People in small flats want room for books and letters, and a place to write for an hour a day, but have no floor for a desk that always stands open. They need a shelving unit with a built-in writing desk that closes, locks and hides its papers. It stands on the floor against a wall. Many of these walls are weak plaster, so the wall may steady the unit but not carry it.

The buyers own light mid-century furniture, and the wall should stay visible between the shelves. They rearrange the unit as their books change, without workshop tools. It is used daily in dry, heated rooms. This is a premium product: looks and a long life matter more than the lowest price.

The maker is a small furniture works with a modest metal shop. It can't pay for press dies or moulds, and two people deliver the unit and put it up.

| Need | Target or limit |
|---|---|
| Yearly volume | 300 |
| Space, desk closed | 1000 wide, 2250 high, 450 from the wall |
| Skirting board to clear | 20 thick, 100 high |
| Open shelf length, clear of any supports | at least 2.8 m |
| Load on each shelf | 20 kg spread, sag at most 4 mm |
| Height steps when rearranging | at most 50 mm |
| Writing height, for an ordinary chair | 700 to 800 mm |
| Writing surface | at least 700 by 320 mm |
| Load on its front edge, unit anchored | 200 N without damage |
| Effort to close the desk | at most 25 N |
| Contents of the desk | 15 kg |
| Mass, empty | at most 35 kg |

**Design reasoning**

**What the brief asks of the structure**

Everything hangs ahead of the wall, and the wall may not carry it. The worst case is a full unit with 200 N on the edge of the open desk. The desk edge then lies 635 mm ahead of the posts, so it governs the feet, the joints and the tipping.

**Standing without leaning on the wall**

1. *Two h-shaped uprights.* Plain posts can't stand, because the unit's weight lies about 150 mm ahead of them. Full-height frames with four posts would stand, but would box in the desk and hide the wall. I use one 36 by 50 mm post per side, with a short front leg 326 mm ahead, joined by a rail.

2. *Joints sized by the front feet.* Moments about the posts are roughly 57 N m from the upper shelves, 28 from the low shelf, 19 from the desk's contents, 127 from its edge and 44 from the unit itself. That is 275 N m, or 275 / 0.326 / 2 = 420 N per front foot. At the post the rail sees 420 × 0.286 = 120 N m. Its round-ended tenon, 15 by 56 mm, takes this at 18 MPa. The 15 by 30 mm tenon at the leg sees 38 N m and 23 MPa. With the desk loaded at a corner, one foot takes about 610 N, which makes this 26 and 33 MPa. Beech breaks near 100 MPa, so it stands both. Post, rail and leg are separate pieces, so the grain follows each limb.

3. *Wall ears against tipping.* With about 30 kg of empty unit, 294 × 189 / 296 = 188 N on the desk's edge tips it over its toes. The ears are therefore compulsory. They carry little: a 500 N lean pulls (148 − 56) / 2.02 = 46 N on the pair. Whether their 6 by 30 mm plugs hold this in weak plaster has to be tested. Their crank sets the posts 20 mm off the wall, and the tapered feet leave about 25 mm at the top of the skirting board.

**Shelves that hang and can move**

4. *Rods above instead of brackets below.* A bracket gripping two holes of the post would reach at least 44 mm down into the 202 mm between shelves. A brass rod at each end, from a pin in the post to the shelf's front, hides little of the wall and keeps the underside clear, apart from 8 mm at the rear supports and 4 mm at the levelling nuts. The back edge rests on two steel supports.

5. *One row of holes.* Each post has 39 cross holes of 8 mm, 44 mm apart. Pins, supports and the cabinet's tie screws all lie whole steps apart, so every module can move.

6. *Four shelves, 850 mm long.* The rods and their pins leave 791 mm clear on each, 3.16 m in all; three shelves would give 2.4 m. The upper ones are 220 mm deep, the low one 310 mm.

7. *18 mm veneered plywood.* With 200 N over an 800 mm span and a stiffness of 8 GPa, an upper shelf sags 1.7 mm. At 12 mm thick it would sag 5.7 mm. A solid teak lipping, bevelled by 13 mm underneath, makes the edge look thin.

8. *5.9 mm rod.* An evenly loaded upper shelf hangs 58 N on each rod, which bends it to about 93 MPa. A hand pressing 100 N on a front corner raises the load to about 180 N and the stress to 290 MPa, close to what half-hard brass stands. A 5 mm rod would reach about 470 MPa.

9. *Levelling from below.* A sleeve nut under each rod gives 3 mm of adjustment with a hexagon key.

**A desk that closes**

10. *A drop front.* The flap is 810 by 365 mm and leans back 14 degrees when shut, so its weight keeps it against two pegs. It swings 104 degrees to level, flush with the cabinet's floor at 796 mm. When it is locked, the bolt reaches about 3 mm into the top.

11. *Folding stays instead of pull-out bearers.* If someone forgot the bearers, the flap would drop until its heel jammed against the cabinet's floor, about 8 mm below the pivot: 200 × 358 / 8 is about 9 kN. Stays come out with the flap. Their line passes 131 mm from the pivot, so each carries 200 × 358 / 131 / 2 = 273 N, or about 300 N with the flap's own weight; a load on a corner can put about 570 N on one.

12. *A knee that stops at 172 degrees.* A tail on the lower arm meets a stud on the upper one before the arms come into line, so the stay can't lock over centre. The 13 by 3 mm brass arms reach about 60 MPa, or 115 under that corner load.

13. *The case braces itself on the posts.* The flap's load tries to swing the cabinet's lower end backward with 200 × 635 / 352 = 360 N. After 0.5 mm the sides meet the fronts of the posts, which spares the hanging rods.

14. *Inside.* Two dividers and two shelves make upright spaces 152 mm wide on either side of three flat ones, 491 mm wide and 109 mm high.

**Making 300 a year without dies**

- Posts, rails and legs: routed from planed beech, with round-ended mortises and tenons to suit the cutters; glued up, then painted black.
- Shelves, case panels and flap: routed from stock board, with round inside corners; lacquered.
- Lippings: sawn from teak. Dividers and inner shelves: routed from teak.
- Cabinet back: sawn from 4 mm plywood.
- Hangers: brass rod, threaded and bent.
- Pins, supports, nuts and rivets: turned from bar, with sockets broached where a key goes in.
- Stay arms, brackets, stay plates, strike and ears: laser-cut; only the stay plates and ears are then bent.
- Bought: lock and key, pivot hinges, connector bolts, cross dowels, dowels, screws and wall plugs.

**Putting it together**

1. Glue and paint the uprights; screw on the ears.
2. Rivet the stays.
3. Glue the lippings to their boards. Glue the inner shelves into the dividers, then these, with glue only near the dividers' front edges, and the back between floor and top; add the sides on their dowels. Lacquer.
4. Fit strike, sleeve nuts and rear supports to the cabinet. Hang the flap with its lock, then screw in the stays and fit the hangers.
5. On site, stand one upright, bring the cabinet to it, then the other upright. Fit bolts, tie screws and hanger pins. The cabinet is about half of the unit's mass, so two people should manage; a trial has to show it.
6. Hang the low shelf, then the upper ones from the bottom up, and level them.
7. Screw both ears to the wall.

**Check against the brief**

| Target | Verdict |
|---|---|
| Volume | No piece needs a die or mould; the hours for 300 a year have still to be worked out |
| Space | Met: 894 wide over the bolt heads, 2026 high over the ears, 384 deep |
| Skirting board | Met: about 25 mm free at 100 mm height |
| Shelf length | Met: 3.16 m between the pin heads; two screw heads stand 3 mm proud near each shelf's back corners |
| Shelf load | Sag met, 1.7 mm when new and about 3.1 mm with a usual creep factor of 1.8; creep over years, and a hand on a corner, to be tested |
| Steps | Met: 44 mm; moving a shelf takes only 3, 4 and 6 mm hexagon keys |
| Writing height | Met: 796 mm, close to the limit; one hole lower gives 752 mm |
| Writing surface | Met: about 779 by 365 mm between the stays |
| Edge load | To be tested, at a corner too; the arms are lightly stressed, but the screws in the flap need proof |
| Closing effort | Met without the damper: a 3.7 kg flap needs 36 × 175 / 358 = 18 N, and lock and stays add about 2 N; with it, still open |
| Contents | To be tested; 75 N on four 6 mm dowels per side is only 0.7 MPa |
| Mass | To be weighed; estimated at 30 kg |
| Long life, dry rooms | Not shown: hinges, stays and lock need a cycling test; the teak dividers may split as they dry, so they must be glued to floor and top only near the front |

Trade-offs that remain:

- Unanchored, the empty unit tips at less than the desk's rated load. Loaded, it would tip on a floor sloping by about 5 degrees (an estimate). The desk must stay locked and the shelves empty until both ears hold; the instructions for this have still to be written.
- The low shelf is 310 mm deep, so large albums and boxes overhang it.
- The 202 mm between the upper shelves suits paperbacks; taller books need a shelf moved.
- Missed: a flap that can't drop. It must be lowered by hand, and if it slips, 3.7 kg swing down on a hand or a child's head. A bought damper that brakes only the lowering must be fitted before release; the model doesn't have it. It has to brake 36 × 0.175 = 6.3 N m as the flap nears level, and may add at most 5 N to the 20 N of closing effort. Its type, and its seats on case and flap, clear of the folding stays and the papers, have still to be worked out.
- No cross brace resists sideways sway. The cabinet does most of this, through its fixings at top and bottom. Their stiffness must be worked out before release; if it is too low, a brace between the posts has to be added.

design.py (build123d, millimetres) builds the pieces and their assembly, and ends with product, the parts list, where each made piece names the folder of its shop programs. Its other words: bodies: what moves as one, the first standing still; joins: how the copies of a body hold; joints: a tree, each at 0 in the pose drawn; holds_by: the pair that keeps a setting, or hand, or load; stops: copies that meet at the end of a range; loops: pins that close a linkage; followers: pushed along until they touch; order: each copy with the way it comes from, and how far; show: about six seconds of the product at work; pushed: stays until it is moved on; carries: the load of its use; yearly: how many are made in a year; spec: the ratings, loads, sizes and flows of such a product; turn: leaves its place by turning. Part 1 of 2:

FILE: design.py
"""Teak wall unit with a drop-front secretary, hung on brass rods between two black uprights that stand on the floor."""
from math import asin, atan2, cos, degrees, dist, hypot, radians, sin, tan

from build123d import *


# Uprights
HEIGHT, TOP_FALL, POST_X = 2000, 8, 427          # the post's top falls toward the front
POST_W, POST_D, ROUND = 36, 50, 12
FOOT, TAPER_Z, FOOT_Y = 26, 170, -326            # the legs taper from this height to the foot; place of the front foot
KNEE_Y, KNEE_Z, KNEE_R = -298, 306, 38           # outer corner of the knee
LEG_D, CROOK_R, FORK_R = 42, 16, 12              # leg at the top of its taper; inside radii at knee and post
RAIL_RISE, BELLY_RISE, RAIL_H = 6, 13, 45        # slopes of the rail's top and underside, height at the knee
FORK_Y, JOINT_Y = -40, -235                      # the rail's two shoulders
TENON_T, GLUE, TENONS = 15, 0.1, {FORK_Y: (56, 54), JOINT_Y: (30, 44)}   # height and length of its tenons
BORE, PITCH = 8, 44                              # a row of cross holes, so that the modules can be rearranged
EAR_W, EAR_UP = 16, 26                           # wall ears
EAR_T, EAR_DOWN, EAR_EYE, EAR_SCREWS = 3.04, 65, 17, (-13, -55)     # behind the posts
WALL_GAP, PLUG_D, PLUG_L = 20, 6, 30             # the ears are cranked to clear a skirting board

# Boards: the teak veneer on the plywood's faces is not drawn
BOARD, THIN, BACK_T = 18, 9, 4
LENGTH, REAR = 850, 15
SHELF_D, LOW_D = 220, 310
BEVEL, EASE, NOTCH_R = 13, 2, 10
TOP_LIP, SIDE_LIP, FLAP_LIP, EDGING = 30, 12, 6, 2   # widths of the solid teak on all edges that are seen
LOW_Z, CASE_UP, SHELF_UP, CASE_DOWN = 324, 19, 5, 8  # the low shelf's height; the other steps are counted in holes

# Suspension
ROD = 5.9
ROD_UP, ROD_SET, BEND_R = 32, 40, 12             # the upright end: its height, and place behind the front edge
ROD_X = 400                                      # clear of the cabinet's mitre, with room for a key
SHORT_RISE, LONG_RISE = 4, 6                     # holes from a board's supports up to its pins
ROD_IN, ROD_THREAD, M6, M6_PITCH = 16, 11, 6, 1  # the thread lies deep in the board, where the rod bends least
EYE_R, EYE_WRAP, EYE_TAIL, EYE_GAP = 7, 190, 12, 6.6   # the eye hooks round its pin, and is free behind the head
HEAD_D, HEAD_L, HEAD_CHAMFER = 12.5, 7, 1        # the head only keeps the eye on
LUG_D, LUG_L, LUG_FLAT, LUG_STEP, LUG_HOLE, LUG_CHAMFER = 9.525, 30, 3, 0.5, 22, 2   # rear supports, of 3/8 inch bar
PIN_D, LUG_IN, LEAD_IN, PIN_SOCKET = 7.8, 35.5, 0.4, (4, 3)      # a hexagon socket: across flats and depth
M5, M5_PITCH, M5_CLEAR = 5, 0.8, 5.5
TAP_DEPTH, CORE_D, CORE_DEPTH = 12, 4.2, 16      # a screw from the post's outer face holds each pin
POST_SCREW_L, TIE_SCREW_L, BOARD_SCREW_L, CAP = 10, 70, 25, (15, 2)   # CAP: head of a connector bolt
BARREL_D, BARREL_L = 8, 16                       # cross dowels in the cabinet's floor
NUT_D, NUT_T, NUT_SOCKET = 12, 4, (6, 6)         # the rod can sink 3 into the socket as a board is levelled
SLEEVE_D, SLEEVE_HOLE, GUIDE_D, GUIDE_L = 8.7, 9, 6.1, 8    # the nut's plain bore holds the rod above its thread

# Cabinet
SLOPE, LAND, SPLAY = 14, 3, 30                   # lean of the front; its edges splay inward from a narrow land
BACK_Y, DIVIDER_X, DIVIDER_Y, NOSE = 6.5, 250, -155, 4
TRAY_Y, HOLLOW, HOLLOW_X, HOLLOW_R = -148, 20, (210, 150), 150   # inner shelves
GROOVE, HOUSING, FIT, END_PLAY = 5, 3, 0.2, 0.5  # grooves for back and dividers, housings for inner shelves
DOWEL_D, DOWEL_L, DOWEL_X, MITRE_DOWEL_Z = 6, 25, 409, 5.5
TOP_DOWELS, BOTTOM_DOWELS = (-150, -115, -80, -45), (-220, -165, -110, -55)
STOP_X, STOP_IN = 398, 14                        # two pegs under the top stop the shut flap

# Flap, about its pivot, and its lock
FLAP_L, FLAP_GAP, FLAP_RECESS, FLAP_EASE = 358, 2, 8, 1
HEEL, PIVOT_DROP, HEEL_R, HEEL_GAP = 7, 6, 3, 2                  # the edge behind the pivot
LEAF_W, LEAF_L, CHEEK_T, SOLE_T, SOLE_END = 16, 54, 1.5, 3, 8    # seats for cranked pivot hinges
PIVOT_D, PIVOT_L, PIVOT_HOLE = 4, 4, 5                           # their pins, and room for these in the flap
LEAF_SCREWS, SHOE_SCREWS = (-12, -44), (0, 24)                   # the shoe's first screw is level with the pin
FOREND_L, FOREND_W, FOREND_T, FOREND_SCREW = 68, 13, 2, 28
BOLT_W, BOLT_T, BOLT_Z = 16, 3, 0.5
BACKSET, THROW = 20, 8                                           # seat for a furniture mortise lock
LOCK_W, LOCK_D, LOCK_T, MORTISE_L, MORTISE_W = 36, 34, 9, 47, 10
TALON_X, TALON_END, TALON_NOTCH = (4, 12), 11, (1, 7)            # the bolt's tail
KEY_D, KEY_L, BOW, BOW_RIM, BOW_T = 4.5, 27, (11, 8), 3.5, 2.5
BIT_R, BIT_T, KEYHOLE_D, KEYHOLE_W = 8, 2, 7, 4
STRIKE_L, STRIKE_W, STRIKE_T, STRIKE_BAR, STRIKE_SCREW = 78, 18, 1.9, 5, 32   # the plate under the top
GATE_L, GATE_W, POCKET = 22, 5.5, (22, 7, 7)                     # its slot, and the room for the bolt behind it

# Stays
STAY_Y, STAY_Z, STAY_REACH, STAY_LIFT, STAY_OPEN = -183, 1068, 173, 7, 172
STAY_SWING, KNEE_FOLD = 94, 135                  # as the flap shuts
ARM_T, ARM_W = 3.04, 13
TAIL, TAIL_R, STUD_AT = 29, 2, 25                # the knee's stop
RIVET_HEAD, SET_HEAD = (9, 1.5), (6, 1.8)        # shoulder rivets: diameter and height of the turned and the set head
RIVET_D, RIVET_HOLE, JOURNAL_D, JOURNAL_HOLE, PLAY = 4, 4.1, 5.25, 5.5, 0.2   # an arm has this play on each face
PLATE_T, PLATE_L, PLATE_H, PLATE_TOP, PLATE_RAMP, PLATE_R = 1.9, 48, 9, 12, 60, 4
PLATE_W, PLATE_SCREWS = 20, ((18, -5), (18, 5), (-18, 0))
BLADE_IN, BLADE_DROP, BLADE_PITCH, BLADE_SLOT = 12, 7, 20, 3.5   # the bracket's blade is pinned in the flap by two screws

# Countersunk wood screws, light and stout
SCREW_D, PILOT, SCREW_CLEAR, SCREW_SINK, STUB_SCREW, SHORT_SCREW, LONG_SCREW = 3, 2.1, 3.4, 6, 12, 16, 25
STOUT_D, STOUT_PILOT, STOUT_CLEAR, STOUT_SINK, SHOE_SCREW_L, WALL_SCREW_L = 4, 2.8, 4.5, 8, 30, 40

# Places that follow from the sizes
INNER_X = POST_X - POST_W / 2
EYE_X, BOLT_X, CORE_X = INNER_X - EYE_GAP / 2, INNER_X - LUG_HOLE, INNER_X - END_PLAY
SIDE_X, NOTCH_Y, SHELF_LIP = LENGTH / 2 - BOARD, -POST_D / 2 - END_PLAY, LENGTH / 2 - CORE_X
LUG_DROP, TOP_Z = BOARD + LUG_FLAT, LOW_Z + CASE_UP * PITCH
BORES_Z = range(LOW_Z - LUG_DROP, HEIGHT, PITCH)
TIE_Z = TOP_Z - LUG_DROP - CASE_DOWN * PITCH     # the cabinet hangs by its top; the screws into its floor float in their holes
CASE_Z, FLOOR_Z = TIE_Z - BOARD / 2, TIE_Z + BOARD / 2
CASE_H, CLEAR_H, FLAP_Z = TOP_Z - CASE_Z, TOP_Z - BOARD - FLOOR_Z, FLOOR_Z
SHELVES_Z = [TOP_Z + SHELF_UP * PITCH * n for n in (3, 2, 1)]
SHORT_REACH, LONG_REACH = SHELF_D - REAR - ROD_SET, LOW_D - REAR - ROD_SET
LEAN = radians(SLOPE)
SPLAY_DEPTH = (BOARD - LAND) * tan(radians(SPLAY))
BACK_L, BACK_H = 2 * (INNER_X - 1), CLEAR_H + 2 * (GROOVE - END_PLAY)
TRAY_OFFSET = (CLEAR_H + THIN) / 6
FLAP_W, FLAP_MID, SHUT = 2 * (SIDE_X - FLAP_GAP), PIVOT_DROP - BOARD / 2, 90 + SLOPE


def front_y(z):
    """The cabinet's sloping front at a height."""
    return REAR - SHELF_D - (TOP_Z - z) * tan(LEAN)


def leg_front(z):
    return FOOT_Y - FOOT / 2 + (KNEE_Y - FOOT_Y + FOOT / 2) * z / KNEE_Z


def leg_rear(z):
    return leg_front(z) + FOOT + (LEG_D - FOOT) * z / TAPER_Z


def rail_top(y):
    return KNEE_Z - (y - KNEE_Y) * tan(radians(RAIL_RISE))


def rail_belly(y):
    return rail_top(JOINT_Y) - RAIL_H - (y - JOINT_Y) * tan(radians(BELLY_RISE))


def tenon_z(y):
    return (rail_top(y) + rail_belly(y)) / 2


def hanger_sizes(reach):
    """From the pin to the upright end, the pin's height over the board, and the slope."""
    span, rise = hypot(reach, EYE_X - ROD_X), (SHORT_RISE if reach == SHORT_REACH else LONG_RISE) * PITCH - LUG_DROP
    return span, rise, degrees(atan2(rise - ROD_UP, span) + asin(EYE_R / hypot(span, rise - ROD_UP)))


PIVOT_Z = FLAP_Z - PIVOT_DROP
PIVOT_Y = front_y(PIVOT_Z) + (FLAP_RECESS + BOARD - PIVOT_DROP) / cos(LEAN)


def shut_y(along, inward):
    """A point of the shut flap, given along it and inward from its pivot."""
    return PIVOT_Y + along * sin(LEAN) + inward * cos(LEAN)


STOP_Y = shut_y(FLAP_L - FLAP_EASE, PIVOT_DROP - FLAP_EASE) + FLAP_EASE + DOWEL_D / 2
GATE_Y = shut_y(FLAP_L + THROW / 2, FLAP_MID + BOLT_Z + BOLT_T / 2)
STRIKE_Y = GATE_Y - GATE_W / 2 - STRIKE_BAR + STRIKE_W / 2
TOP_JOINT, BOTTOM_JOINT = front_y(TOP_Z) + TOP_LIP, PIVOT_Y + HEEL + HEEL_GAP + EDGING
HUNG = [(z, SHORT_REACH) for z in SHELVES_Z + [TOP_Z]] + [(LOW_Z, LONG_REACH)]
PINS_Z = [z + hanger_sizes(reach)[1] for z, reach in HUNG]
LUGS_Z = [z - LUG_DROP for z, _ in HUNG]

STAY_TOP, STAY_FOOT = (STAY_Y, STAY_Z), (PIVOT_Y - STAY_REACH, FLAP_Z + STAY_LIFT)
STAY_SAG = (180 - STAY_OPEN) / 2
ARM_L = dist(STAY_TOP, STAY_FOOT) / 2 / cos(radians(STAY_SAG))
STAY_ANGLE = degrees(atan2(STAY_FOOT[1] - STAY_Z, STAY_FOOT[0] - STAY_Y))
STAY_KNEE = (STAY_Y + ARM_L * cos(radians(STAY_ANGLE + STAY_SAG)), STAY_Z + ARM_L * sin(radians(STAY_ANGLE + STAY_SAG)))
UPPER_X = SIDE_X - PLATE_H - PLAY - ARM_T / 2    # the bracket stands in line with the upper arm
LOWER_X = UPPER_X - ARM_T - PLAY
BLADE_SCREWS = (-STAY_REACH, -STAY_REACH - BLADE_PITCH)

BASE = (Align.CENTER, Align.CENTER, Align.MIN)
HANGING = (Align.CENTER, Align.CENTER, Align.MAX)
SIDES = (-1, 1)


def face_at(point, outward):
    """A plane on a face: holes go in against its normal."""
    return Plane(origin=point, z_dir=outward)


def near(sketch, *points):
    return [sketch.vertices().sort_by_distance(point)[0] for point in points]


def socket(plane, flats, depth):
    """Cutter for a hexagon socket that goes in against the plane's normal."""
    with BuildPart() as cutter:
        with BuildSketch(plane):
            RegularPolygon(flats / 2, 6, major_radius=False)
        extrude(amount=-depth)
    return cutter.part


def sawn(section, start, end):
    """A strip along x; each end is given by its place on the axis, its mitre and its bevel."""
    with BuildPart() as wood:
        with BuildSketch(Plane.YZ):
            Polygon(*section, align=None)
        extrude(amount=LENGTH, both=True)
        for (x, mitre, bevel), keep in ((start, Keep.TOP), (end, Keep.BOTTOM)):
            split(bisect_by=Plane((x, 0, 0), z_dir=(1, -tan(radians(mitre)), -tan(radians(bevel)))), keep=keep)
    return wood.part


# ---------------------------------------------------------------- uprights

def post_outline(footed=True):
    """Side view of the post, down to the foot or to the top of its taper."""
    half = POST_D / 2
    crooks = [(-half, rail_belly(-half)), (-half, rail_top(-half))]
    foot = [(-FOOT / 2, 0), (FOOT / 2, 0)] if footed else []
    with BuildSketch() as outline:
        Polygon((-half, HEIGHT - TOP_FALL), crooks[1], (FORK_Y, rail_top(FORK_Y)), (FORK_Y, rail_belly(FORK_Y)), crooks[0],
                (-half, TAPER_Z), *foot, (half, TAPER_Z), (half, HEIGHT), align=None)
        fillet(near(outline, *crooks), FORK_R)
    return outline.sketch


def leg_outline(footed=True):
    """Side view of the front leg and its knee, down to the foot or to the top of its taper."""
    low, belly = 0 if footed else TAPER_Z, rail_belly(JOINT_Y)
    crook_z = rail_belly(leg_rear(belly))
    crook = (leg_rear(crook_z), crook_z)
    with BuildSketch() as outline:
        Polygon((KNEE_Y, KNEE_Z), (leg_front(low), low), (leg_rear(low), low), crook, (JOINT_Y, belly),
                (JOINT_Y, rail_top(JOINT_Y)), align=None)
        fillet(near(outline, (KNEE_Y, KNEE_Z)), KNEE_R)
        fillet(near(outline, crook), CROOK_R)
    return outline.sketch


def rail_outline():
    with BuildSketch() as outline:
        Polygon((JOINT_Y, rail_belly(JOINT_Y)), (FORK_Y, rail_belly(FORK_Y)), (FORK_Y, rail_top(FORK_Y)),
                (JOINT_Y, rail_top(JOINT_Y)), align=None)
    return outline.sketch


def is_end(edge):
    """Glued joints, the post's top and the feet keep square edges."""
    box = edge.bounding_box()
    return box.max.Z < TAPER_Z + 1 or box.min.Z > HEIGHT - 2 * TOP_FALL or (box.size.Y < 0.01 and box.max.Y < -POST_D / 2 - 1)


def rounded_limb(outline, foot_y=None):
    with BuildPart() as limb:
        with BuildSketch(Plane.YZ):
            add(outline)
        extrude(amount=POST_W / 2, both=True)
        fillet([e for face in limb.faces().filter_by(Plane.YZ) for e in face.edges() if not is_end(e)], ROUND)
        if foot_y is not None:
            with BuildSketch(Plane((0, foot_y, 0)), mode=Mode.PRIVATE) as foot:
                RectangleRounded(FOOT, FOOT, ROUND)
            loft([limb.faces().sort_by(Axis.Z)[0], foot.sketch.face()], ruled=True)
    return limb.part


def joint_face(y):
    """A shoulder of the rail, looking out along its tenon."""
    return Plane((0, y, tenon_z(y)), x_dir=(0, 0, 1), z_dir=(0, 1 if y == FORK_Y else -1, 0))


def tenon_section(y, play=0):
    with BuildSketch() as section:
        SlotOverall(TENONS[y][0] - play, TENON_T - play)
    return section.sketch


def make_post():
    limb, mortise = rounded_limb(post_outline(footed=False), 0), joint_face(FORK_Y) * tenon_section(FORK_Y)
    with BuildPart() as post:
        add(limb)
        extrude(mortise, amount=TENONS[FORK_Y][1] + 1, mode=Mode.SUBTRACT)
        with Locations(*[face_at((POST_W / 2, 0, z), (1, 0, 0)) for z in BORES_Z]):
            Hole(BORE / 2, POST_W)
        with Locations(*[face_at((0, POST_D / 2, HEIGHT + z), (0, 1, 0)) for z in EAR_SCREWS]):
            Hole(PILOT / 2, LONG_SCREW - 2)
    return post.part


def make_leg_rail():
    limb, tenons = rounded_limb(rail_outline()), [(joint_face(y) * tenon_section(y, GLUE), size[1]) for y, size in TENONS.items()]
    with BuildPart() as rail:
        add(limb)
        for section, length in tenons:
            extrude(section, amount=length)
    return rail.part


def make_front_leg():
    limb, mortise = rounded_limb(leg_outline(footed=False), FOOT_Y), joint_face(JOINT_Y) * tenon_section(JOINT_Y)
    with BuildPart() as leg:
        add(limb)
        extrude(mortise, amount=TENONS[JOINT_Y][1] + 1, mode=Mode.SUBTRACT)
    return leg.part


def make_wall_ear():
    """z = 0 lies on the post's back; the round tip stands over the post and takes a wall screw against tipping."""
    low, high = EAR_T / 2, WALL_GAP - EAR_T / 2
    with BuildPart() as ear:
        with BuildSketch(Plane.YZ):
            with BuildLine():
                FilletPolyline((-EAR_DOWN, low), (0, low), (0, high), (EAR_UP, high), radius=1.5 * EAR_T)
            trace(line_width=EAR_T)
        extrude(amount=EAR_W, both=True)
        with BuildSketch():
            with Locations((0, (EAR_UP - EAR_DOWN) / 2)):
                SlotOverall(EAR_UP + EAR_DOWN, EAR_W, rotation=90)
        extrude(amount=WALL_GAP, mode=Mode.INTERSECT)
        with Locations(face_at((0, EAR_EYE, WALL_GAP - EAR_T), (0, 0, -1))):
            CounterSinkHole(STOUT_CLEAR / 2, STOUT_SINK / 2, EAR_T, 90)
        with Locations(*[(0, y, EAR_T) for y in EAR_SCREWS]):
            CounterSinkHole(SCREW_CLEAR / 2, SCREW_SINK / 2, EAR_T, 90)
    return ear.part


# ---------------------------------------------------------------- shelves and their suspension

def hanging_holes(reach):
    """Cutters for a board's two sleeve nuts and two support screws; z = 0 is its top."""
    with BuildPart() as holes:
        with Locations(*[(s * ROD_X, -reach) for s in SIDES]):
            Cylinder(SLEEVE_HOLE / 2, BOARD, align=HANGING)
        with Locations(*[(s * BOLT_X, 0) for s in SIDES]):
            Cylinder(M5_CLEAR / 2, BOARD, align=HANGING)
    return holes.part


def shelf_outline(depth):
    """Plan of a shelf's core, which passes between the posts."""
    with BuildSketch() as outline:
        with Locations((0, REAR)):
            Rectangle(2 * CORE_X, depth - SHELF_LIP, align=(Align.CENTER, Align.MAX))
    return outline.sketch


def shelf(depth, reach):
    outline, holes = shelf_outline(depth), hanging_holes(reach)
    with BuildPart() as board:
        extrude(outline, amount=-BOARD)
        add(holes, mode=Mode.SUBTRACT)
    return board.part


def make_upper_shelf():
    return shelf(SHELF_D, SHORT_REACH)


def make_low_shelf():
    return shelf(LOW_D, LONG_REACH)


def bevelled_lipping(length, edges):
    """Its glued face lies on y = 0; one edge is bevelled, or three with both ends."""
    with BuildPart() as lipping:
        Box(length, SHELF_LIP, BOARD, align=(Align.CENTER, Align.MAX, Align.MAX))
        chamfer(lipping.faces().sort_by(Axis.Z)[0].edges().sort_by(Axis.Y)[:edges], BEVEL)
        fillet(lipping.faces().sort_by(Axis.Z)[-1].edges().sort_by(Axis.Y)[:edges], EASE)
    return lipping.part


def end_length(depth):
    """An end lipping runs from the front one to the post."""
    return NOTCH_Y - (REAR - depth + SHELF_LIP)


def make_shelf_lipping():
    return bevelled_lipping(LENGTH, 3)


def make_short_lipping():
    return bevelled_lipping(end_length(SHELF_D), 1)


def make_long_lipping():
    return bevelled_lipping(end_length(LOW_D), 1)


def hanger(reach):
    """About its pin: an eye, a slope, and an upright end threaded M6."""
    span, rise, angle = hanger_sizes(reach)
    slope, wrap, end = radians(angle), radians(90 + angle - EYE_WRAP), (-span, -rise - ROD_IN)
    with BuildPart() as rod:
        with BuildLine(Plane.YZ):
            FilletPolyline(end, (-span, ROD_UP - rise), (-EYE_R * sin(slope), EYE_R * cos(slope)), radius=BEND_R)
            CenterArc((0, 0), EYE_R, 90 + angle, -EYE_WRAP)
            PolarLine((EYE_R * cos(wrap), EYE_R * sin(wrap)), EYE_TAIL, angle - EYE_WRAP)
        with BuildSketch(Plane((0, *end))):
            Circle(ROD / 2)
        sweep()
    return rod.part


def make_short_hanger():
    return hanger(SHORT_REACH)


def make_long_hanger():
    return hanger(LONG_REACH)


def make_hanger_pin():
    """z = 0 is the post's face; the pin runs right through, so that its screw seats on it and the eye isn't pinched."""
    hexagon = socket(Plane.XY.offset(EYE_GAP + HEAD_L), *PIN_SOCKET)
    with BuildPart() as pin:
        with Locations((0, 0, EYE_GAP)):
            Cylinder(HEAD_D / 2, HEAD_L, align=BASE)
            Cylinder(PIN_D / 2, EYE_GAP + POST_W, align=HANGING)
        chamfer(pin.edges().sort_by(Axis.Z)[-1], HEAD_CHAMFER)
        chamfer(pin.edges().sort_by(Axis.Z)[0], LEAD_IN)
        add(hexagon, mode=Mode.SUBTRACT)
        with Locations((0, 0, EYE_GAP + HEAD_L)):
            Hole(PIN_SOCKET[0] / 2, PIN_SOCKET[1] + 1)
        with Locations(face_at((0, 0, -POST_W), (0, 0, -1))):
            CounterBoreHole(CORE_D / 2, M5 / 2, TAP_DEPTH, CORE_DEPTH)
    return pin.part


def make_rear_support():
    """z = 0 is the post's face; the board lies on the flat, which looks along +y."""
    with BuildPart() as lug:
        Cylinder(LUG_D / 2, LUG_L, align=BASE)
        Cylinder(PIN_D / 2, LUG_IN, align=HANGING)
        chamfer(lug.edges().sort_by(Axis.Z)[-1], LUG_CHAMFER)
        chamfer(lug.edges().sort_by(Axis.Z)[0], LEAD_IN)
        with Locations((0, LUG_FLAT, -LUG_STEP)):
            Box(LUG_D, LUG_D, LUG_L + LUG_STEP, align=(Align.CENTER, Align.MIN, Align.MIN), mode=Mode.SUBTRACT)
        with Locations(face_at((0, LUG_FLAT, LUG_HOLE), (0, 1, 0))):
            Hole(M5 / 2, LUG_D)
        with Locations(face_at((0, 0, -LUG_IN), (0, 0, -1))):
            CounterBoreHole(CORE_D / 2, M5 / 2, TAP_DEPTH, CORE_DEPTH)
    return lug.part


def make_sleeve_nut():
    """z = 0 is the board's underside."""
    hexagon = socket(Plane((0, 0, -NUT_T), x_dir=(1, 0, 0), z_dir=(0, 0, -1)), *NUT_SOCKET)
    with BuildPart() as nut:
        Cylinder(NUT_D / 2, NUT_T, align=HANGING)
        Cylinder(SLEEVE_D / 2, BOARD, align=BASE)
        chamfer(nut.edges().sort_by(Axis.Z)[-1], LEAD_IN)
        chamfer(nut.edges().sort_by(Axis.Z)[0], HEAD_CHAMFER)
        with Locations((0, 0, BOARD)):
            CounterBoreHole(M6 / 2, GUIDE_D / 2, GUIDE_L)
        add(hexagon, mode=Mode.SUBTRACT)
    return nut.part

# ---------------------------------------------------------------- cabinet

def divider_grooves():
    """Plan of the two stopped grooves; they run out in the back's groove."""
    with BuildSketch() as grooves:
        front, rear = DIVIDER_Y - END_PLAY, BACK_Y + THIN / 2
        with Locations(*[(s * DIVIDER_X, (front + rear) / 2) for s in SIDES]):
            SlotOverall(rear - front, THIN + FIT, rotation=90)
    return grooves.sketch

def slot_at(y, length, width):
    with BuildSketch() as slot:
        with Locations((0, y)):
            SlotOverall(length, width)
    return slot.sketch


def back_groove():
    return slot_at(BACK_Y + BACK_T / 2, 2 * (INNER_X + BACK_T), BACK_T + FIT)


MITRES = (-LENGTH / 2, 0, -45), (LENGTH / 2, 0, 45)
TOP_SECTION = [(REAR, 0), (TOP_JOINT, 0), (TOP_JOINT, -BOARD), (REAR, -BOARD)]
TOP_LIP_SECTION = [(TOP_JOINT, 0), (front_y(TOP_Z), 0), (front_y(TOP_Z - LAND), -LAND),
                   (front_y(TOP_Z - BOARD) + SPLAY_DEPTH / cos(LEAN), -BOARD), (TOP_JOINT, -BOARD)]
UNDER = Plane.XY.offset(-BOARD)


def top_outline():
    """The rear corners are notched round the posts."""
    half = [(LENGTH / 2, TOP_JOINT), (LENGTH / 2, NOTCH_Y), (CORE_X, NOTCH_Y), (CORE_X, REAR)]
    with BuildSketch() as outline:
        Polygon(*half, *[(-x, y) for x, y in half[::-1]], align=None)
        fillet(near(outline, *[(s * CORE_X, NOTCH_Y) for s in SIDES]), NOTCH_R)
    return outline.sketch


def make_cabinet_top():
    board, outline, holes = sawn(TOP_SECTION, *MITRES), top_outline(), hanging_holes(SHORT_REACH)
    grooves = divider_grooves() + back_groove()
    with BuildPart() as top:
        add(board)
        extrude(outline, amount=-BOARD, mode=Mode.INTERSECT)
        extrude(UNDER * grooves, amount=GROOVE, mode=Mode.SUBTRACT)
        add(holes, mode=Mode.SUBTRACT)
        with Locations(*[(s * DOWEL_X, y, MITRE_DOWEL_Z - BOARD) for s in SIDES for y in TOP_DOWELS]):
            Cylinder(DOWEL_D / 2, DOWEL_L + 1, rotation=(0, 90, 0), mode=Mode.SUBTRACT)
    return top.part


STRIKE_SEATS = (STRIKE_Y, STRIKE_L + FIT, STRIKE_W + FIT, STRIKE_T), (GATE_Y, *POCKET)


def make_top_lipping():
    """Wide enough to hold the strike and the flap's stops."""
    wood, seats = sawn(TOP_LIP_SECTION, *MITRES), [(slot_at(*seat), depth) for *seat, depth in STRIKE_SEATS]
    with BuildPart() as lipping:
        add(wood)
        for seat, depth in seats:
            extrude(UNDER * seat, amount=depth, mode=Mode.SUBTRACT)
        for x, y, d, depth in ((STOP_X, STOP_Y, DOWEL_D, STOP_IN), (STRIKE_SCREW, STRIKE_Y, PILOT, STUB_SCREW + 1)):
            with Locations(*[face_at((s * x, y, -BOARD), (0, 0, -1)) for s in SIDES]):
                Hole(d / 2, depth)
    return lipping.part


def strike_outline():
    return slot_at(0, STRIKE_L, STRIKE_W) - slot_at(GATE_Y - STRIKE_Y, GATE_L, GATE_W)


def make_strike():
    outline = strike_outline()
    with BuildPart() as strike:
        extrude(outline, amount=STRIKE_T)
        with Locations(*[face_at((s * STRIKE_SCREW, 0, 0), (0, 0, -1)) for s in SIDES]):
            CounterSinkHole(SCREW_CLEAR / 2, SCREW_SINK / 2, STRIKE_T, 90)
    return strike.part


def bottom_outline():
    """Behind the sides it widens to bear on the posts."""
    half = [(SIDE_X, BOTTOM_JOINT), (SIDE_X, -POST_D / 2), (INNER_X, ROUND - POST_D / 2), (INNER_X, REAR)]
    with BuildSketch() as outline:
        Polygon(*half, *[(-x, y) for x, y in half[::-1]], align=None)
    return outline.sketch


TIE_DEPTH = TIE_SCREW_L - POST_W + 2


def make_cabinet_bottom():
    outline, grooves = bottom_outline(), divider_grooves() + back_groove()
    with BuildPart() as bottom:
        extrude(outline, amount=-BOARD)
        extrude(grooves, amount=-GROOVE, mode=Mode.SUBTRACT)
        with Locations(*[(s * BOLT_X, 0) for s in SIDES]):
            Hole((BARREL_D + FIT) / 2)
        with Locations(*[face_at((s * INNER_X, 0, -BOARD / 2), (s, 0, 0)) for s in SIDES]):
            Hole(M5_CLEAR / 2, TIE_DEPTH)
        with Locations(*[(s * DOWEL_X, y, -BOARD / 2) for s in SIDES for y in BOTTOM_DOWELS]):
            Cylinder(DOWEL_D / 2, DOWEL_L + 1, rotation=(0, 90, 0), mode=Mode.SUBTRACT)
    return bottom.part


def make_bottom_lipping():
    with BuildPart() as lipping:
        Box(2 * SIDE_X, EDGING, BOARD)
    return lipping.part


SIDE_CORNERS = [(front_y(CASE_Z) + SIDE_LIP / cos(LEAN), 0), (NOTCH_Y, 0), (NOTCH_Y, CASE_H), (front_y(TOP_Z) + SIDE_LIP / cos(LEAN), CASE_H)]
SIDE_DOWELS = [(y, CASE_H - BOARD + MITRE_DOWEL_Z) for y in TOP_DOWELS] + [(y, BOARD / 2) for y in BOTTOM_DOWELS]
SIDE_PILOTS = [(STAY_Y + y, STAY_Z - CASE_Z + z) for z, y in PLATE_SCREWS]
DOWEL_DEPTH = DOWEL_X + (DOWEL_L + 1) / 2 - SIDE_X


def side_outline():
    with BuildSketch() as outline:
        Polygon(*SIDE_CORNERS, align=None)
    return outline.sketch


def make_right_side():
    """x = 0 is its inner face, z = 0 its lower edge; its rear edge stands just ahead of the post."""
    outline = side_outline()
    with BuildPart() as side:
        extrude(Plane.YZ * outline, amount=BOARD)
        with BuildSketch(Plane.XZ):
            Polygon((0, CASE_H - BOARD), (BOARD, CASE_H), (0, CASE_H), align=None)
        extrude(amount=LOW_D, mode=Mode.SUBTRACT)
        for places, d, depth in ((SIDE_DOWELS, DOWEL_D, DOWEL_DEPTH), (SIDE_PILOTS, PILOT, SHORT_SCREW - 1)):
            with Locations(*[face_at((0, *place), (-1, 0, 0)) for place in places]):
                Hole(d / 2, depth)
        with Locations(*[face_at((BOARD / 2, PIVOT_Y + y, 0), (0, 0, -1)) for y in SHOE_SCREWS]):
            Hole(STOUT_PILOT / 2, SHOE_SCREW_L - 1)
    return side.part


def make_left_side():
    return mirror(make_right_side(), Plane.YZ)


def side_lipping(side):
    """Section and ends: it runs up the slope from the outer front corner, cut level below and mitred above."""
    section = [(0, 0), (SIDE_LIP, 0), (SIDE_LIP, side * BOARD), (SPLAY_DEPTH, side * BOARD), (0, side * LAND)]
    return section, (0, SLOPE, 0), (CASE_H / cos(LEAN), SLOPE, -side * degrees(atan2(1, cos(LEAN))))


def make_left_lipping():
    return sawn(*side_lipping(-1))


def make_right_lipping():
    return sawn(*side_lipping(1))


def make_cabinet_back():
    with BuildPart() as back:
        Box(BACK_L, BACK_H, BACK_T)
    return back.part


def divider_housings():
    """(y, z) of the two stopped housings for the inner shelves."""
    with BuildSketch() as housings:
        front, rear = TRAY_Y - END_PLAY, BACK_Y + THIN
        with Locations(*[((front + rear) / 2, s * TRAY_OFFSET) for s in SIDES]):
            SlotOverall(rear - front, THIN + FIT)
    return housings.sketch


def divider_outline():
    with BuildSketch() as outline:
        with Locations(((DIVIDER_Y + BACK_Y) / 2, 0)):
            Rectangle(BACK_Y - DIVIDER_Y, BACK_H)
    return outline.sketch


def make_divider():
    """Alike top and bottom, so that one shape serves both sides."""
    outline, housings = divider_outline(), divider_housings()
    with BuildPart() as divider:
        extrude(Plane.YZ * outline, amount=THIN / 2, both=True)
        fillet(divider.edges().filter_by(Axis.Z).group_by(Axis.Y)[0], NOSE)
        extrude(Plane.YZ.offset(-THIN / 2) * housings, amount=HOUSING, mode=Mode.SUBTRACT)
    return divider.part


def tray_outline():
    end = DIVIDER_X - THIN / 2 + HOUSING - END_PLAY
    half = [(HOLLOW_X[1], TRAY_Y + HOLLOW), (HOLLOW_X[0], TRAY_Y), (end, TRAY_Y), (end, BACK_Y)]
    with BuildSketch() as outline:
        Polygon(*half, *[(-x, y) for x, y in half[::-1]], align=None)
        fillet([v for v in outline.vertices() if abs(v.X) < end - 1], HOLLOW_R)
    return outline.sketch


def make_inner_shelf():
    outline = tray_outline()
    with BuildPart() as tray:
        extrude(outline, amount=THIN / 2, both=True)
        fillet([e for face in tray.faces().filter_by(Plane.XY) for e in face.edges() if e.center().Y < TRAY_Y + HOLLOW + 1], NOSE)
    return tray.part


# ---------------------------------------------------------------- flap and lock

FLAP_X, FLAP_JOINT = FLAP_W / 2 - EDGING, FLAP_LIP - FLAP_L


def flap_outline():
    """Plan of the open flap's core about its pivot."""
    with BuildSketch() as outline:
        with Locations((0, HEEL)):
            Rectangle(2 * FLAP_X, HEEL - FLAP_JOINT, align=(Align.CENTER, Align.MAX))
    return outline.sketch


def keyhole_slot():
    with BuildSketch() as slot:
        SlotCenterPoint((-BIT_R / 2, BACKSET - FLAP_L), (0, BACKSET - FLAP_L), KEYHOLE_W)
    return slot.sketch


def blade_slots():
    with BuildSketch() as slots:
        with Locations(*[(s * UPPER_X, sum(BLADE_SCREWS) / 2) for s in SIDES]):
            SlotOverall(BLADE_PITCH + ARM_W + BLADE_SLOT, BLADE_SLOT, rotation=90)
    return slots.sketch


FLAP_EDGE = Plane((0, -FLAP_L, FLAP_MID), x_dir=(1, 0, 0), z_dir=(0, -1, 0))
LOCK_SEATS = ((FOREND_L + FIT, FOREND_W + FIT, FOREND_T), (MORTISE_L, MORTISE_W, LOCK_D + 1))


def lock_seats():
    """Cutters for the forend and the case, and for two screws that pass through the lipping into the core."""
    with BuildPart() as seats:
        for length, width, depth in LOCK_SEATS:
            with BuildSketch(FLAP_EDGE):
                SlotOverall(length, width)
            extrude(amount=-depth)
        with Locations(FLAP_EDGE), Locations(*[(s * FOREND_SCREW, 0) for s in SIDES]):
            Cylinder(SCREW_CLEAR / 2, FLAP_LIP, align=HANGING)
            Cylinder(PILOT / 2, LONG_SCREW + 1, align=HANGING)
    return seats.part


def make_flap():
    outline, seats, keyhole, slots, middle = flap_outline(), lock_seats(), keyhole_slot(), blade_slots(), Plane.XY.offset(FLAP_MID)
    with BuildPart() as flap:
        extrude(middle * outline, amount=BOARD / 2, both=True)
        fillet(flap.edges().filter_by(Axis.X).group_by(Axis.Y)[-1], HEEL_R)
        add(seats, mode=Mode.SUBTRACT)
        extrude(middle * keyhole, amount=-BOARD, mode=Mode.SUBTRACT)
        with Locations((0, BACKSET - FLAP_L, FLAP_MID)):
            Cylinder(KEYHOLE_D / 2, BOARD, align=HANGING, mode=Mode.SUBTRACT)
        with Locations(*[face_at((s * FLAP_X, y, FLAP_MID), (s, 0, 0)) for s in SIDES for y in LEAF_SCREWS]):
            Hole(PILOT / 2, LONG_SCREW - 1)
        with Locations(*[face_at((s * FLAP_X, 0, 0), (s, 0, 0)) for s in SIDES]):
            Hole(PIVOT_HOLE / 2, PIVOT_L - 1)
        extrude(Plane.XY.offset(PIVOT_DROP) * slots, amount=-BLADE_IN, mode=Mode.SUBTRACT)
        with Locations(*[face_at((s * FLAP_X, y, PIVOT_DROP - BLADE_DROP), (s, 0, 0)) for s in SIDES for y in BLADE_SCREWS]):
            CounterSinkHole(PILOT / 2, SCREW_SINK / 2, LONG_SCREW + 1, 90)
    return flap.part


def make_flap_lipping():
    seats = lock_seats()
    with BuildPart() as lipping:
        with Locations(FLAP_EDGE):
            Box(FLAP_W, BOARD, FLAP_LIP, align=HANGING)
        fillet(lipping.edges().filter_by(Axis.X).group_by(Axis.Y)[0], FLAP_EASE)
        add(seats, mode=Mode.SUBTRACT)
    return lipping.part


def make_flap_edging():
    """On the flap's end, from the lipping to the hinge's leaf; the heads of the bracket's screws pass through it."""
    with BuildPart() as edging:
        with Locations((0, FLAP_JOINT, FLAP_MID)):
            Box(EDGING, -FLAP_JOINT - LEAF_L - FIT, BOARD, align=(Align.CENTER, Align.MIN, Align.CENTER))
        with Locations(*[face_at((0, y, PIVOT_DROP - BLADE_DROP), (1, 0, 0)) for y in BLADE_SCREWS]):
            Hole((SCREW_SINK + FIT) / 2)
    return edging.part


def make_hinge_leaf():
    """Moving half of the right pivot hinge, flush with the edging; x = 0 is the flap's end."""
    with BuildPart() as leaf:
        with BuildSketch(Plane.YZ):
            with Locations(((HEEL - 1 - LEAF_L) / 2, FLAP_MID)):
                RectangleRounded(LEAF_L + HEEL - 1, LEAF_W, HEEL_R)
            Circle(PIVOT_D / 2 + 0.05, mode=Mode.SUBTRACT)
        extrude(amount=-EDGING)
        with Locations(Plane.YZ), Locations(*[(y, FLAP_MID) for y in LEAF_SCREWS]):
            CounterSinkHole(SCREW_CLEAR / 2, SCREW_SINK / 2, EDGING, 90)
    return leaf.part


def make_hinge_shoe():
    """Fixed half: a cheek with the pin in the gap beside the flap, and a sole under the cabinet's side."""
    sole = CASE_Z - PIVOT_Z
    with BuildPart() as shoe:
        with BuildSketch(Plane.YZ.offset(FLAP_GAP)):
            Circle(PIVOT_DROP - 0.5)
            Rectangle(2 * PIVOT_DROP - 1, -sole, align=(Align.CENTER, Align.MAX))
        extrude(amount=-CHEEK_T)
        with Locations(Plane.YZ.offset(FLAP_GAP - CHEEK_T)):
            Cylinder(PIVOT_D / 2, PIVOT_L, align=HANGING)
        with Locations((FLAP_GAP - CHEEK_T, -SOLE_END, sole)):
            Box(BOARD + 1, SHOE_SCREWS[1] + 2 * SOLE_END, SOLE_T, align=(Align.MIN, Align.MIN, Align.MAX))
        with Locations(*[face_at((FLAP_GAP + BOARD / 2, y, sole - SOLE_T), (0, 0, -1)) for y in SHOE_SCREWS]):
            CounterSinkHole(STOUT_CLEAR / 2, STOUT_SINK / 2, SOLE_T, 90)
    return shoe.part


def bolt_outline():
    """About the key: a head, and a tail beside the key with a notch for its bit."""
    with BuildSketch() as outline:
        with Locations((0, -BACKSET)):
            Rectangle(BOLT_W, BACKSET - BIT_R - 1, align=(Align.CENTER, Align.MIN))
        with Locations((TALON_X[0], TALON_END)):
            Rectangle(TALON_X[1] - TALON_X[0], TALON_END + BACKSET - FOREND_T - THROW, align=(Align.MIN, Align.MAX))
        with Locations((0, TALON_NOTCH[0])):
            Rectangle(BIT_R + END_PLAY, TALON_NOTCH[1] - TALON_NOTCH[0], align=Align.MIN, mode=Mode.SUBTRACT)
    return outline.sketch


def make_lock_bolt():
    outline = bolt_outline()
    with BuildPart() as bolt:
        extrude(Plane.XY.offset(BOLT_Z) * outline, amount=BOLT_T)
    return bolt.part


def make_lock_case():
    """Mortise lock about its keyhole; its sprung levers are left out."""
    face = Plane.XZ.offset(BACKSET)
    with BuildPart() as case:
        with Locations((0, LOCK_D / 2 - BACKSET)):
            Box(LOCK_W, LOCK_D, LOCK_T)
        with BuildSketch(face):
            SlotOverall(FOREND_L, FOREND_W)
        extrude(amount=-FOREND_T)
        with Locations(face), Locations(*[(s * FOREND_SCREW, 0) for s in SIDES]):
            CounterSinkHole(SCREW_CLEAR / 2, SCREW_SINK / 2, FOREND_T, 90)
        with BuildSketch(Plane.XY.offset(BOLT_Z - FIT / 2)):        # the bolt's way
            with Locations((0, -BIT_R - 1)):
                Rectangle(BOLT_W + FIT, BACKSET, align=(Align.CENTER, Align.MAX))
            with Locations((sum(TALON_X) / 2, TALON_END)):
                Rectangle(TALON_X[1] - TALON_X[0] + FIT, TALON_END + BACKSET - FOREND_T, align=(Align.CENTER, Align.MAX))
        extrude(amount=BOLT_T + FIT, mode=Mode.SUBTRACT)
        Cylinder(BIT_R + END_PLAY, 2 * (BOLT_Z + BOLT_T) + FIT, mode=Mode.SUBTRACT)   # the bit's way, all round
        Hole((KEY_D + FIT) / 2)
        Box(BIT_R + END_PLAY, BIT_T + FIT, LOCK_T, align=(Align.MAX, Align.CENTER, Align.MAX), mode=Mode.SUBTRACT)
    return case.part


def make_key():
    with BuildPart() as key:
        with Locations((0, 0, LOCK_T / 2)):
            Cylinder(KEY_D / 2, KEY_L, align=HANGING)
        with BuildSketch():
            SlotCenterPoint((0, (BIT_R - BIT_T / 2) / 2), (0, 0), BIT_T)
        extrude(amount=BOLT_Z + BOLT_T, both=True)
        with BuildSketch(Plane.YZ):
            with Locations((0, LOCK_T / 2 - KEY_L - BOW[1] + BOW_RIM / 2)):
                Ellipse(*BOW)
                Ellipse(*[r - BOW_RIM for r in BOW], mode=Mode.SUBTRACT)
        extrude(amount=BOW_T / 2, both=True)
    return key.part


# ---------------------------------------------------------------- stays

def upper_arm_outline():
    """From the top pivot along +x to the knee."""
    with BuildSketch() as outline:
        SlotCenterPoint((ARM_L / 2, 0), (0, 0), ARM_W)
    return outline.sketch


def lower_arm_outline():
    """From the knee along +x; the tail meets the upper arm's stud just before the arms are in line."""
    edge = JOURNAL_D / 2 - STUD_AT * sin(radians(2 * STAY_SAG))
    with BuildSketch() as outline:
        SlotCenterPoint((ARM_L / 2, 0), (0, 0), ARM_W)
        Polygon((0, ARM_W / 2), (-TAIL, ARM_W / 2), (-TAIL, edge), (-TAIL / 2, edge), (-ARM_W / 2, -ARM_W / 2),
                (0, -ARM_W / 2), align=None)
        fillet([v for v in outline.vertices() if v.X < -1], TAIL_R)
    return outline.sketch


UPPER_HOLES = [(0, 0, JOURNAL_HOLE), (ARM_L - STUD_AT, 0, RIVET_HOLE), (ARM_L, 0, RIVET_HOLE)]
LOWER_HOLES = [(0, 0, JOURNAL_HOLE), (ARM_L, 0, JOURNAL_HOLE)]
BRACKET_HOLES = [(0, STAY_LIFT, RIVET_HOLE), (0, -BLADE_DROP, SCREW_CLEAR), (-BLADE_PITCH, -BLADE_DROP, SCREW_CLEAR)]


def strip(outline, holes):
    with BuildPart() as part:
        extrude(outline, amount=ARM_T / 2, both=True)
        for x, y, d in holes:
            with Locations((x, y)):
                Hole(d / 2)
    return part.part


def make_upper_arm():
    return strip(upper_arm_outline(), UPPER_HOLES)


def make_lower_arm():
    return strip(lower_arm_outline(), LOWER_HOLES)


def bracket_outline():
    """y = 0 is the flap's face: only the round eye stands above it, and the stay pulls between the two screws."""
    with BuildSketch() as outline:
        with Locations((0, STAY_LIFT)):
            Circle(ARM_W / 2)
            Rectangle(ARM_W, STAY_LIFT, align=(Align.CENTER, Align.MAX))
        with Locations((-BLADE_PITCH / 2, 0)):
            Rectangle(BLADE_PITCH + ARM_W, BLADE_IN, align=(Align.CENTER, Align.MAX))
        fillet(near(outline, (-ARM_W / 2, 0)), TAIL_R)
    return outline.sketch


def make_stay_bracket():
    return strip(bracket_outline(), BRACKET_HOLES)


def make_stay_plate():
    """A bridge: z = 0 lies on the cabinet's side, and the rivet's set head lies under its crown."""
    ramp = PLATE_TOP / 2 + (PLATE_H - PLATE_T) / tan(radians(PLATE_RAMP))
    half = [(PLATE_TOP / 2, PLATE_H - PLATE_T / 2), (ramp, PLATE_T / 2), (PLATE_L / 2, PLATE_T / 2)]
    with BuildPart() as plate:
        with BuildSketch(Plane.XZ):
            with BuildLine():
                FilletPolyline(*[(-x, z) for x, z in half[::-1]], *half, radius=1.5 * PLATE_T)
            trace(line_width=PLATE_T)
        extrude(amount=PLATE_W / 2, both=True)
        fillet([e for e in plate.edges().filter_by(Axis.Z) if abs(e.center().X) > PLATE_L / 2 - 1], PLATE_R)
        Hole(RIVET_HOLE / 2, 2 * PLATE_H)
        with Locations(*[(x, y, PLATE_T) for x, y in PLATE_SCREWS]):
            CounterSinkHole(SCREW_CLEAR / 2, SCREW_SINK / 2, PLATE_T, 90)
    return plate.part


JOURNAL_L = ARM_T + 2 * PLAY


def shoulder_rivet(grip, head=RIVET_HEAD, set_head=SET_HEAD):
    """z = 0 is the shoulder: it is set tight below, and leaves an arm free to turn above."""
    with BuildPart() as rivet:
        Cylinder(JOURNAL_D / 2, JOURNAL_L, align=BASE)
        Cylinder(RIVET_D / 2, grip, align=HANGING)
        for size, z, align in ((head, JOURNAL_L, BASE), (set_head, -grip, HANGING)):
            if size:
                with Locations((0, 0, z)):
                    Cylinder(size[0] / 2, size[1], align=align)
    return rivet.part


def make_top_rivet():
    return shoulder_rivet(PLATE_T)


def make_arm_rivet():
    return shoulder_rivet(ARM_T)


def make_stop_stud():
    return shoulder_rivet(ARM_T, head=None)


# ---------------------------------------------------------------- standard parts

def turned(*profile):
    with BuildPart() as part:
        with BuildSketch(Plane.XZ):
            Polygon(*profile, align=None)
        revolve(axis=Axis.Z)
    return part.part

def make_wood_screw(length, d=SCREW_D):
    return turned((0, 0), (0, -length), (0.1, -length), (d / 2, 1.2 * d - length), (d / 2, -d / 2), (d, 0))

def make_wall_plug():
    return turned((STOUT_PILOT / 2, 0), (STOUT_PILOT / 2, -PLUG_L), (PLUG_D / 2, -PLUG_L), (PLUG_D / 2, 0))


def socket_screw(length, *head):
    top = head[-1][1]
    return turned((0, -length), (M5 / 2, -length), (M5 / 2, 0), *head, (0, top)) - socket(Plane.XY.offset(top), 3, 2)


def make_connector_bolt(length):
    r, top = CAP[0] / 2, CAP[1]
    return socket_screw(length, (r, 0), (r, top / 2), (r - top, top))


def make_board_screw():
    return socket_screw(BOARD_SCREW_L, (4.75, 0), (4.75, 0.4), (3.8, 1.8), (2, 2.75))


def make_cross_dowel():
    with BuildPart() as barrel:
        Cylinder(BARREL_D / 2, BARREL_L)
        with Locations(Plane.YZ):
            Hole(M5 / 2)
        with Locations((0, 0, BARREL_L / 2)):
            Box(BARREL_D, 1.2, 1.5, align=HANGING, mode=Mode.SUBTRACT)
    return barrel.part


def make_dowel(d, length):
    with BuildPart() as dowel:
        Cylinder(d / 2 - 0.025, length)
        chamfer(dowel.edges().filter_by(GeomType.CIRCLE), 0.5)
    return dowel.part


def at(point, z_dir, x_dir=None):
    return Location(Plane(origin=point, x_dir=x_dir, z_dir=z_dir))


def hanger_places(z, reach):
    """Each leans in a little from its eye."""
    return [Location((s * EYE_X, 0, z), -s * degrees(atan2(EYE_X - ROD_X, reach))) for s in SIDES]


def end_places(z, depth):
    return [Location((s * CORE_X, NOTCH_Y - end_length(depth) / 2, z), 90 * s) for s in SIDES]


def arm_place(x, start, angle):
    return Location(Plane.YZ.offset(x)) * Location(start, angle)


KEY_AT = (0, PIVOT_Y - FLAP_L + BACKSET, PIVOT_Z + FLAP_MID)
WALL_Y, UP_SLOPE = POST_D / 2 + WALL_GAP, (0, sin(LEAN), cos(LEAN))

if __name__ == "__main__":
    post, rail, leg, ear, plug = make_post(), make_leg_rail(), make_front_leg(), make_wall_ear(), make_wall_plug()
    front_lip, short_lip, long_lip, edging = make_shelf_lipping(), make_short_lipping(), make_long_lipping(), make_flap_edging()
    upper_shelf, short_hanger, long_hanger = make_upper_shelf(), make_short_hanger(), make_long_hanger()
    pin, support, nut = make_hanger_pin(), make_rear_support(), make_sleeve_nut()
    divider, tray, dowel = make_divider(), make_inner_shelf(), make_dowel(DOWEL_D, DOWEL_L)
    leaf, shoe = make_hinge_leaf(), make_hinge_shoe()
    plate, upper_arm, lower_arm, bracket = make_stay_plate(), make_upper_arm(), make_lower_arm(), make_stay_bracket()
    stud, top_rivet, arm_rivet = make_stop_stud(), make_top_rivet(), make_arm_rivet()
    post_screw, tie_screw = make_connector_bolt(POST_SCREW_L), make_connector_bolt(TIE_SCREW_L)
    board_screw, barrel = make_board_screw(), make_cross_dowel()
    stub_screw, short_screw, long_screw = make_wood_screw(STUB_SCREW), make_wood_screw(SHORT_SCREW), make_wood_screw(LONG_SCREW)
    shoe_screw, wall_screw = make_wood_screw(SHOE_SCREW_L, STOUT_D), make_wood_screw(WALL_SCREW_L, STOUT_D)
    middle = CASE_Z + CASE_H / 2
    upper_places = [arm_place(s * UPPER_X, STAY_TOP, STAY_ANGLE + STAY_SAG) for s in SIDES]
    stud_y, stud_z = list((upper_places[0] * Pos(ARM_L - STUD_AT, 0)).position)[1:]

    assembly = Compound(children=[
        Location((-POST_X, 0, 0)) * post,  # Left post-1
        Location((POST_X, 0, 0)) * post,  # Right post-1
        *[Location((s * POST_X, 0, 0)) * rail for s in SIDES],  # Leg rail
        *[Location((s * POST_X, 0, 0)) * leg for s in SIDES],  # Front leg
        *[at((s * POST_X, POST_D / 2, HEIGHT), (0, 1, 0), (-1, 0, 0)) * ear for s in SIDES],  # Wall ear
        *[at((s * POST_X, POST_D / 2 + EAR_T, HEIGHT + z), (0, 1, 0)) * long_screw for s in SIDES for z in EAR_SCREWS],  # Ear screw
        *[at((s * POST_X, WALL_Y - EAR_T, HEIGHT + EAR_EYE), (0, -1, 0)) * wall_screw for s in SIDES],  # Wall screw
        *[at((s * POST_X, WALL_Y, HEIGHT + EAR_EYE), (0, -1, 0)) * plug for s in SIDES],  # Wall plug
        *[Location((0, 0, z)) * upper_shelf for z in SHELVES_Z],  # Upper shelf
        Location((0, 0, LOW_Z)) * make_low_shelf(),  # Low shelf-1
        *[Location((0, SHELF_LIP - ROD_SET - reach, z)) * front_lip for z, reach in HUNG if z != TOP_Z],  # Shelf lipping
        *[place * short_lip for z in SHELVES_Z for place in end_places(z, SHELF_D)],  # Short lipping
        *[place * long_lip for place in end_places(LOW_Z, LOW_D)],  # Long lipping
        *[place * short_hanger for z in PINS_Z[:-1] for place in hanger_places(z, SHORT_REACH)],  # Short hanger
        *[place * long_hanger for place in hanger_places(PINS_Z[-1], LONG_REACH)],  # Long hanger
        *[Location((s * ROD_X, -reach, z - BOARD)) * nut for z, reach in HUNG for s in SIDES],  # Sleeve nut
        *[at((s * INNER_X, 0, z), (-s, 0, 0)) * pin for z in PINS_Z for s in SIDES],  # Hanger pin
        *[at((s * INNER_X, 0, z), (-s, 0, 0), (0, -s, 0)) * support for z in LUGS_Z for s in SIDES],  # Rear support
        *[Location((s * BOLT_X, 0, z)) * board_screw for z, _ in HUNG for s in SIDES],  # Board screw
        *[at((s * (INNER_X + POST_W), 0, z), (s, 0, 0)) * post_screw for z in LUGS_Z + PINS_Z for s in SIDES],  # Post screw
        *[at((s * (INNER_X + POST_W), 0, TIE_Z), (s, 0, 0)) * tie_screw for s in SIDES],  # Tie screw
        *[Location((s * BOLT_X, 0, TIE_Z)) * barrel for s in SIDES],  # Cross dowel
        Location((0, 0, TOP_Z)) * make_cabinet_top(),  # Cabinet top-1
        Location((0, 0, TOP_Z)) * make_top_lipping(),  # Top lipping-1
        Location((0, STRIKE_Y, TOP_Z - BOARD)) * make_strike(),  # Strike-1
        *[at((s * STRIKE_SCREW, STRIKE_Y, TOP_Z - BOARD), (0, 0, -1)) * stub_screw for s in SIDES],  # Strike screw
        Location((0, 0, FLOOR_Z)) * make_cabinet_bottom(),  # Cabinet bottom-1
        Location((0, BOTTOM_JOINT - EDGING / 2, TIE_Z)) * make_bottom_lipping(),  # Bottom lipping-1
        Location((-SIDE_X, 0, CASE_Z)) * make_left_side(),  # Left side-1
        Location((SIDE_X, 0, CASE_Z)) * make_right_side(),  # Right side-1
        at((-LENGTH / 2, front_y(CASE_Z), CASE_Z), (-1, 0, 0), UP_SLOPE) * make_left_lipping(),  # Left lipping-1
        at((LENGTH / 2, front_y(CASE_Z), CASE_Z), (-1, 0, 0), UP_SLOPE) * make_right_lipping(),  # Right lipping-1
        Location((0, BACK_Y + BACK_T / 2, middle), (90, 0, 0)) * make_cabinet_back(),  # Cabinet back-1
        *[Location((s * DIVIDER_X, 0, middle), (0, 90 - 90 * s, 0)) * divider for s in SIDES],  # Divider
        *[Location((0, 0, middle + s * TRAY_OFFSET)) * tray for s in SIDES],  # Inner shelf
        *[at((s * DOWEL_X, y, CASE_Z + z), (1, 0, 0)) * dowel for s in SIDES for y, z in SIDE_DOWELS],  # Case dowel
        *[Location((s * STOP_X, STOP_Y, TOP_Z - BOARD + STOP_IN - DOWEL_L / 2)) * dowel for s in SIDES],  # Flap stop
        Location((0, PIVOT_Y, PIVOT_Z)) * make_flap(),  # Flap-1
        Location((0, PIVOT_Y, PIVOT_Z)) * make_flap_lipping(),  # Flap lipping-1
        *[Location((s * (FLAP_X + EDGING / 2), PIVOT_Y, PIVOT_Z)) * edging for s in SIDES],  # Flap edging
        Location((-FLAP_W / 2, PIVOT_Y, PIVOT_Z)) * mirror(leaf, Plane.YZ),  # Left hinge leaf-1
        Location((-FLAP_W / 2, PIVOT_Y, PIVOT_Z)) * mirror(shoe, Plane.YZ),  # Left hinge shoe-1
        Location((FLAP_W / 2, PIVOT_Y, PIVOT_Z)) * leaf,  # Right hinge leaf-1
        Location((FLAP_W / 2, PIVOT_Y, PIVOT_Z)) * shoe,  # Right hinge shoe-1
        *[at((s * FLAP_W / 2, PIVOT_Y + y, PIVOT_Z + FLAP_MID), (s, 0, 0)) * long_screw for s in SIDES for y in LEAF_SCREWS],  # Leaf screw
        *[at((s * (SIDE_X + BOARD / 2), PIVOT_Y + y, CASE_Z - SOLE_T), (0, 0, -1)) * shoe_screw for s in SIDES for y in SHOE_SCREWS],  # Shoe screw
        Location(KEY_AT) * make_lock_case(),  # Lock case-1
        Location(KEY_AT) * make_lock_bolt(),  # Lock bolt-1
        Location(KEY_AT) * make_key(),  # Key-1
        *[at((s * FOREND_SCREW, PIVOT_Y - FLAP_L, KEY_AT[2]), (0, -1, 0)) * long_screw for s in SIDES],  # Lock screw
        *[at((s * SIDE_X, *STAY_TOP), (-s, 0, 0), (0, 0, 1)) * plate for s in SIDES],  # Stay plate
        *[at((s * (SIDE_X - PLATE_T), y, CASE_Z + z), (-s, 0, 0)) * short_screw for s in SIDES for y, z in SIDE_PILOTS],  # Plate screw
        *[place * upper_arm for place in upper_places],  # Upper arm
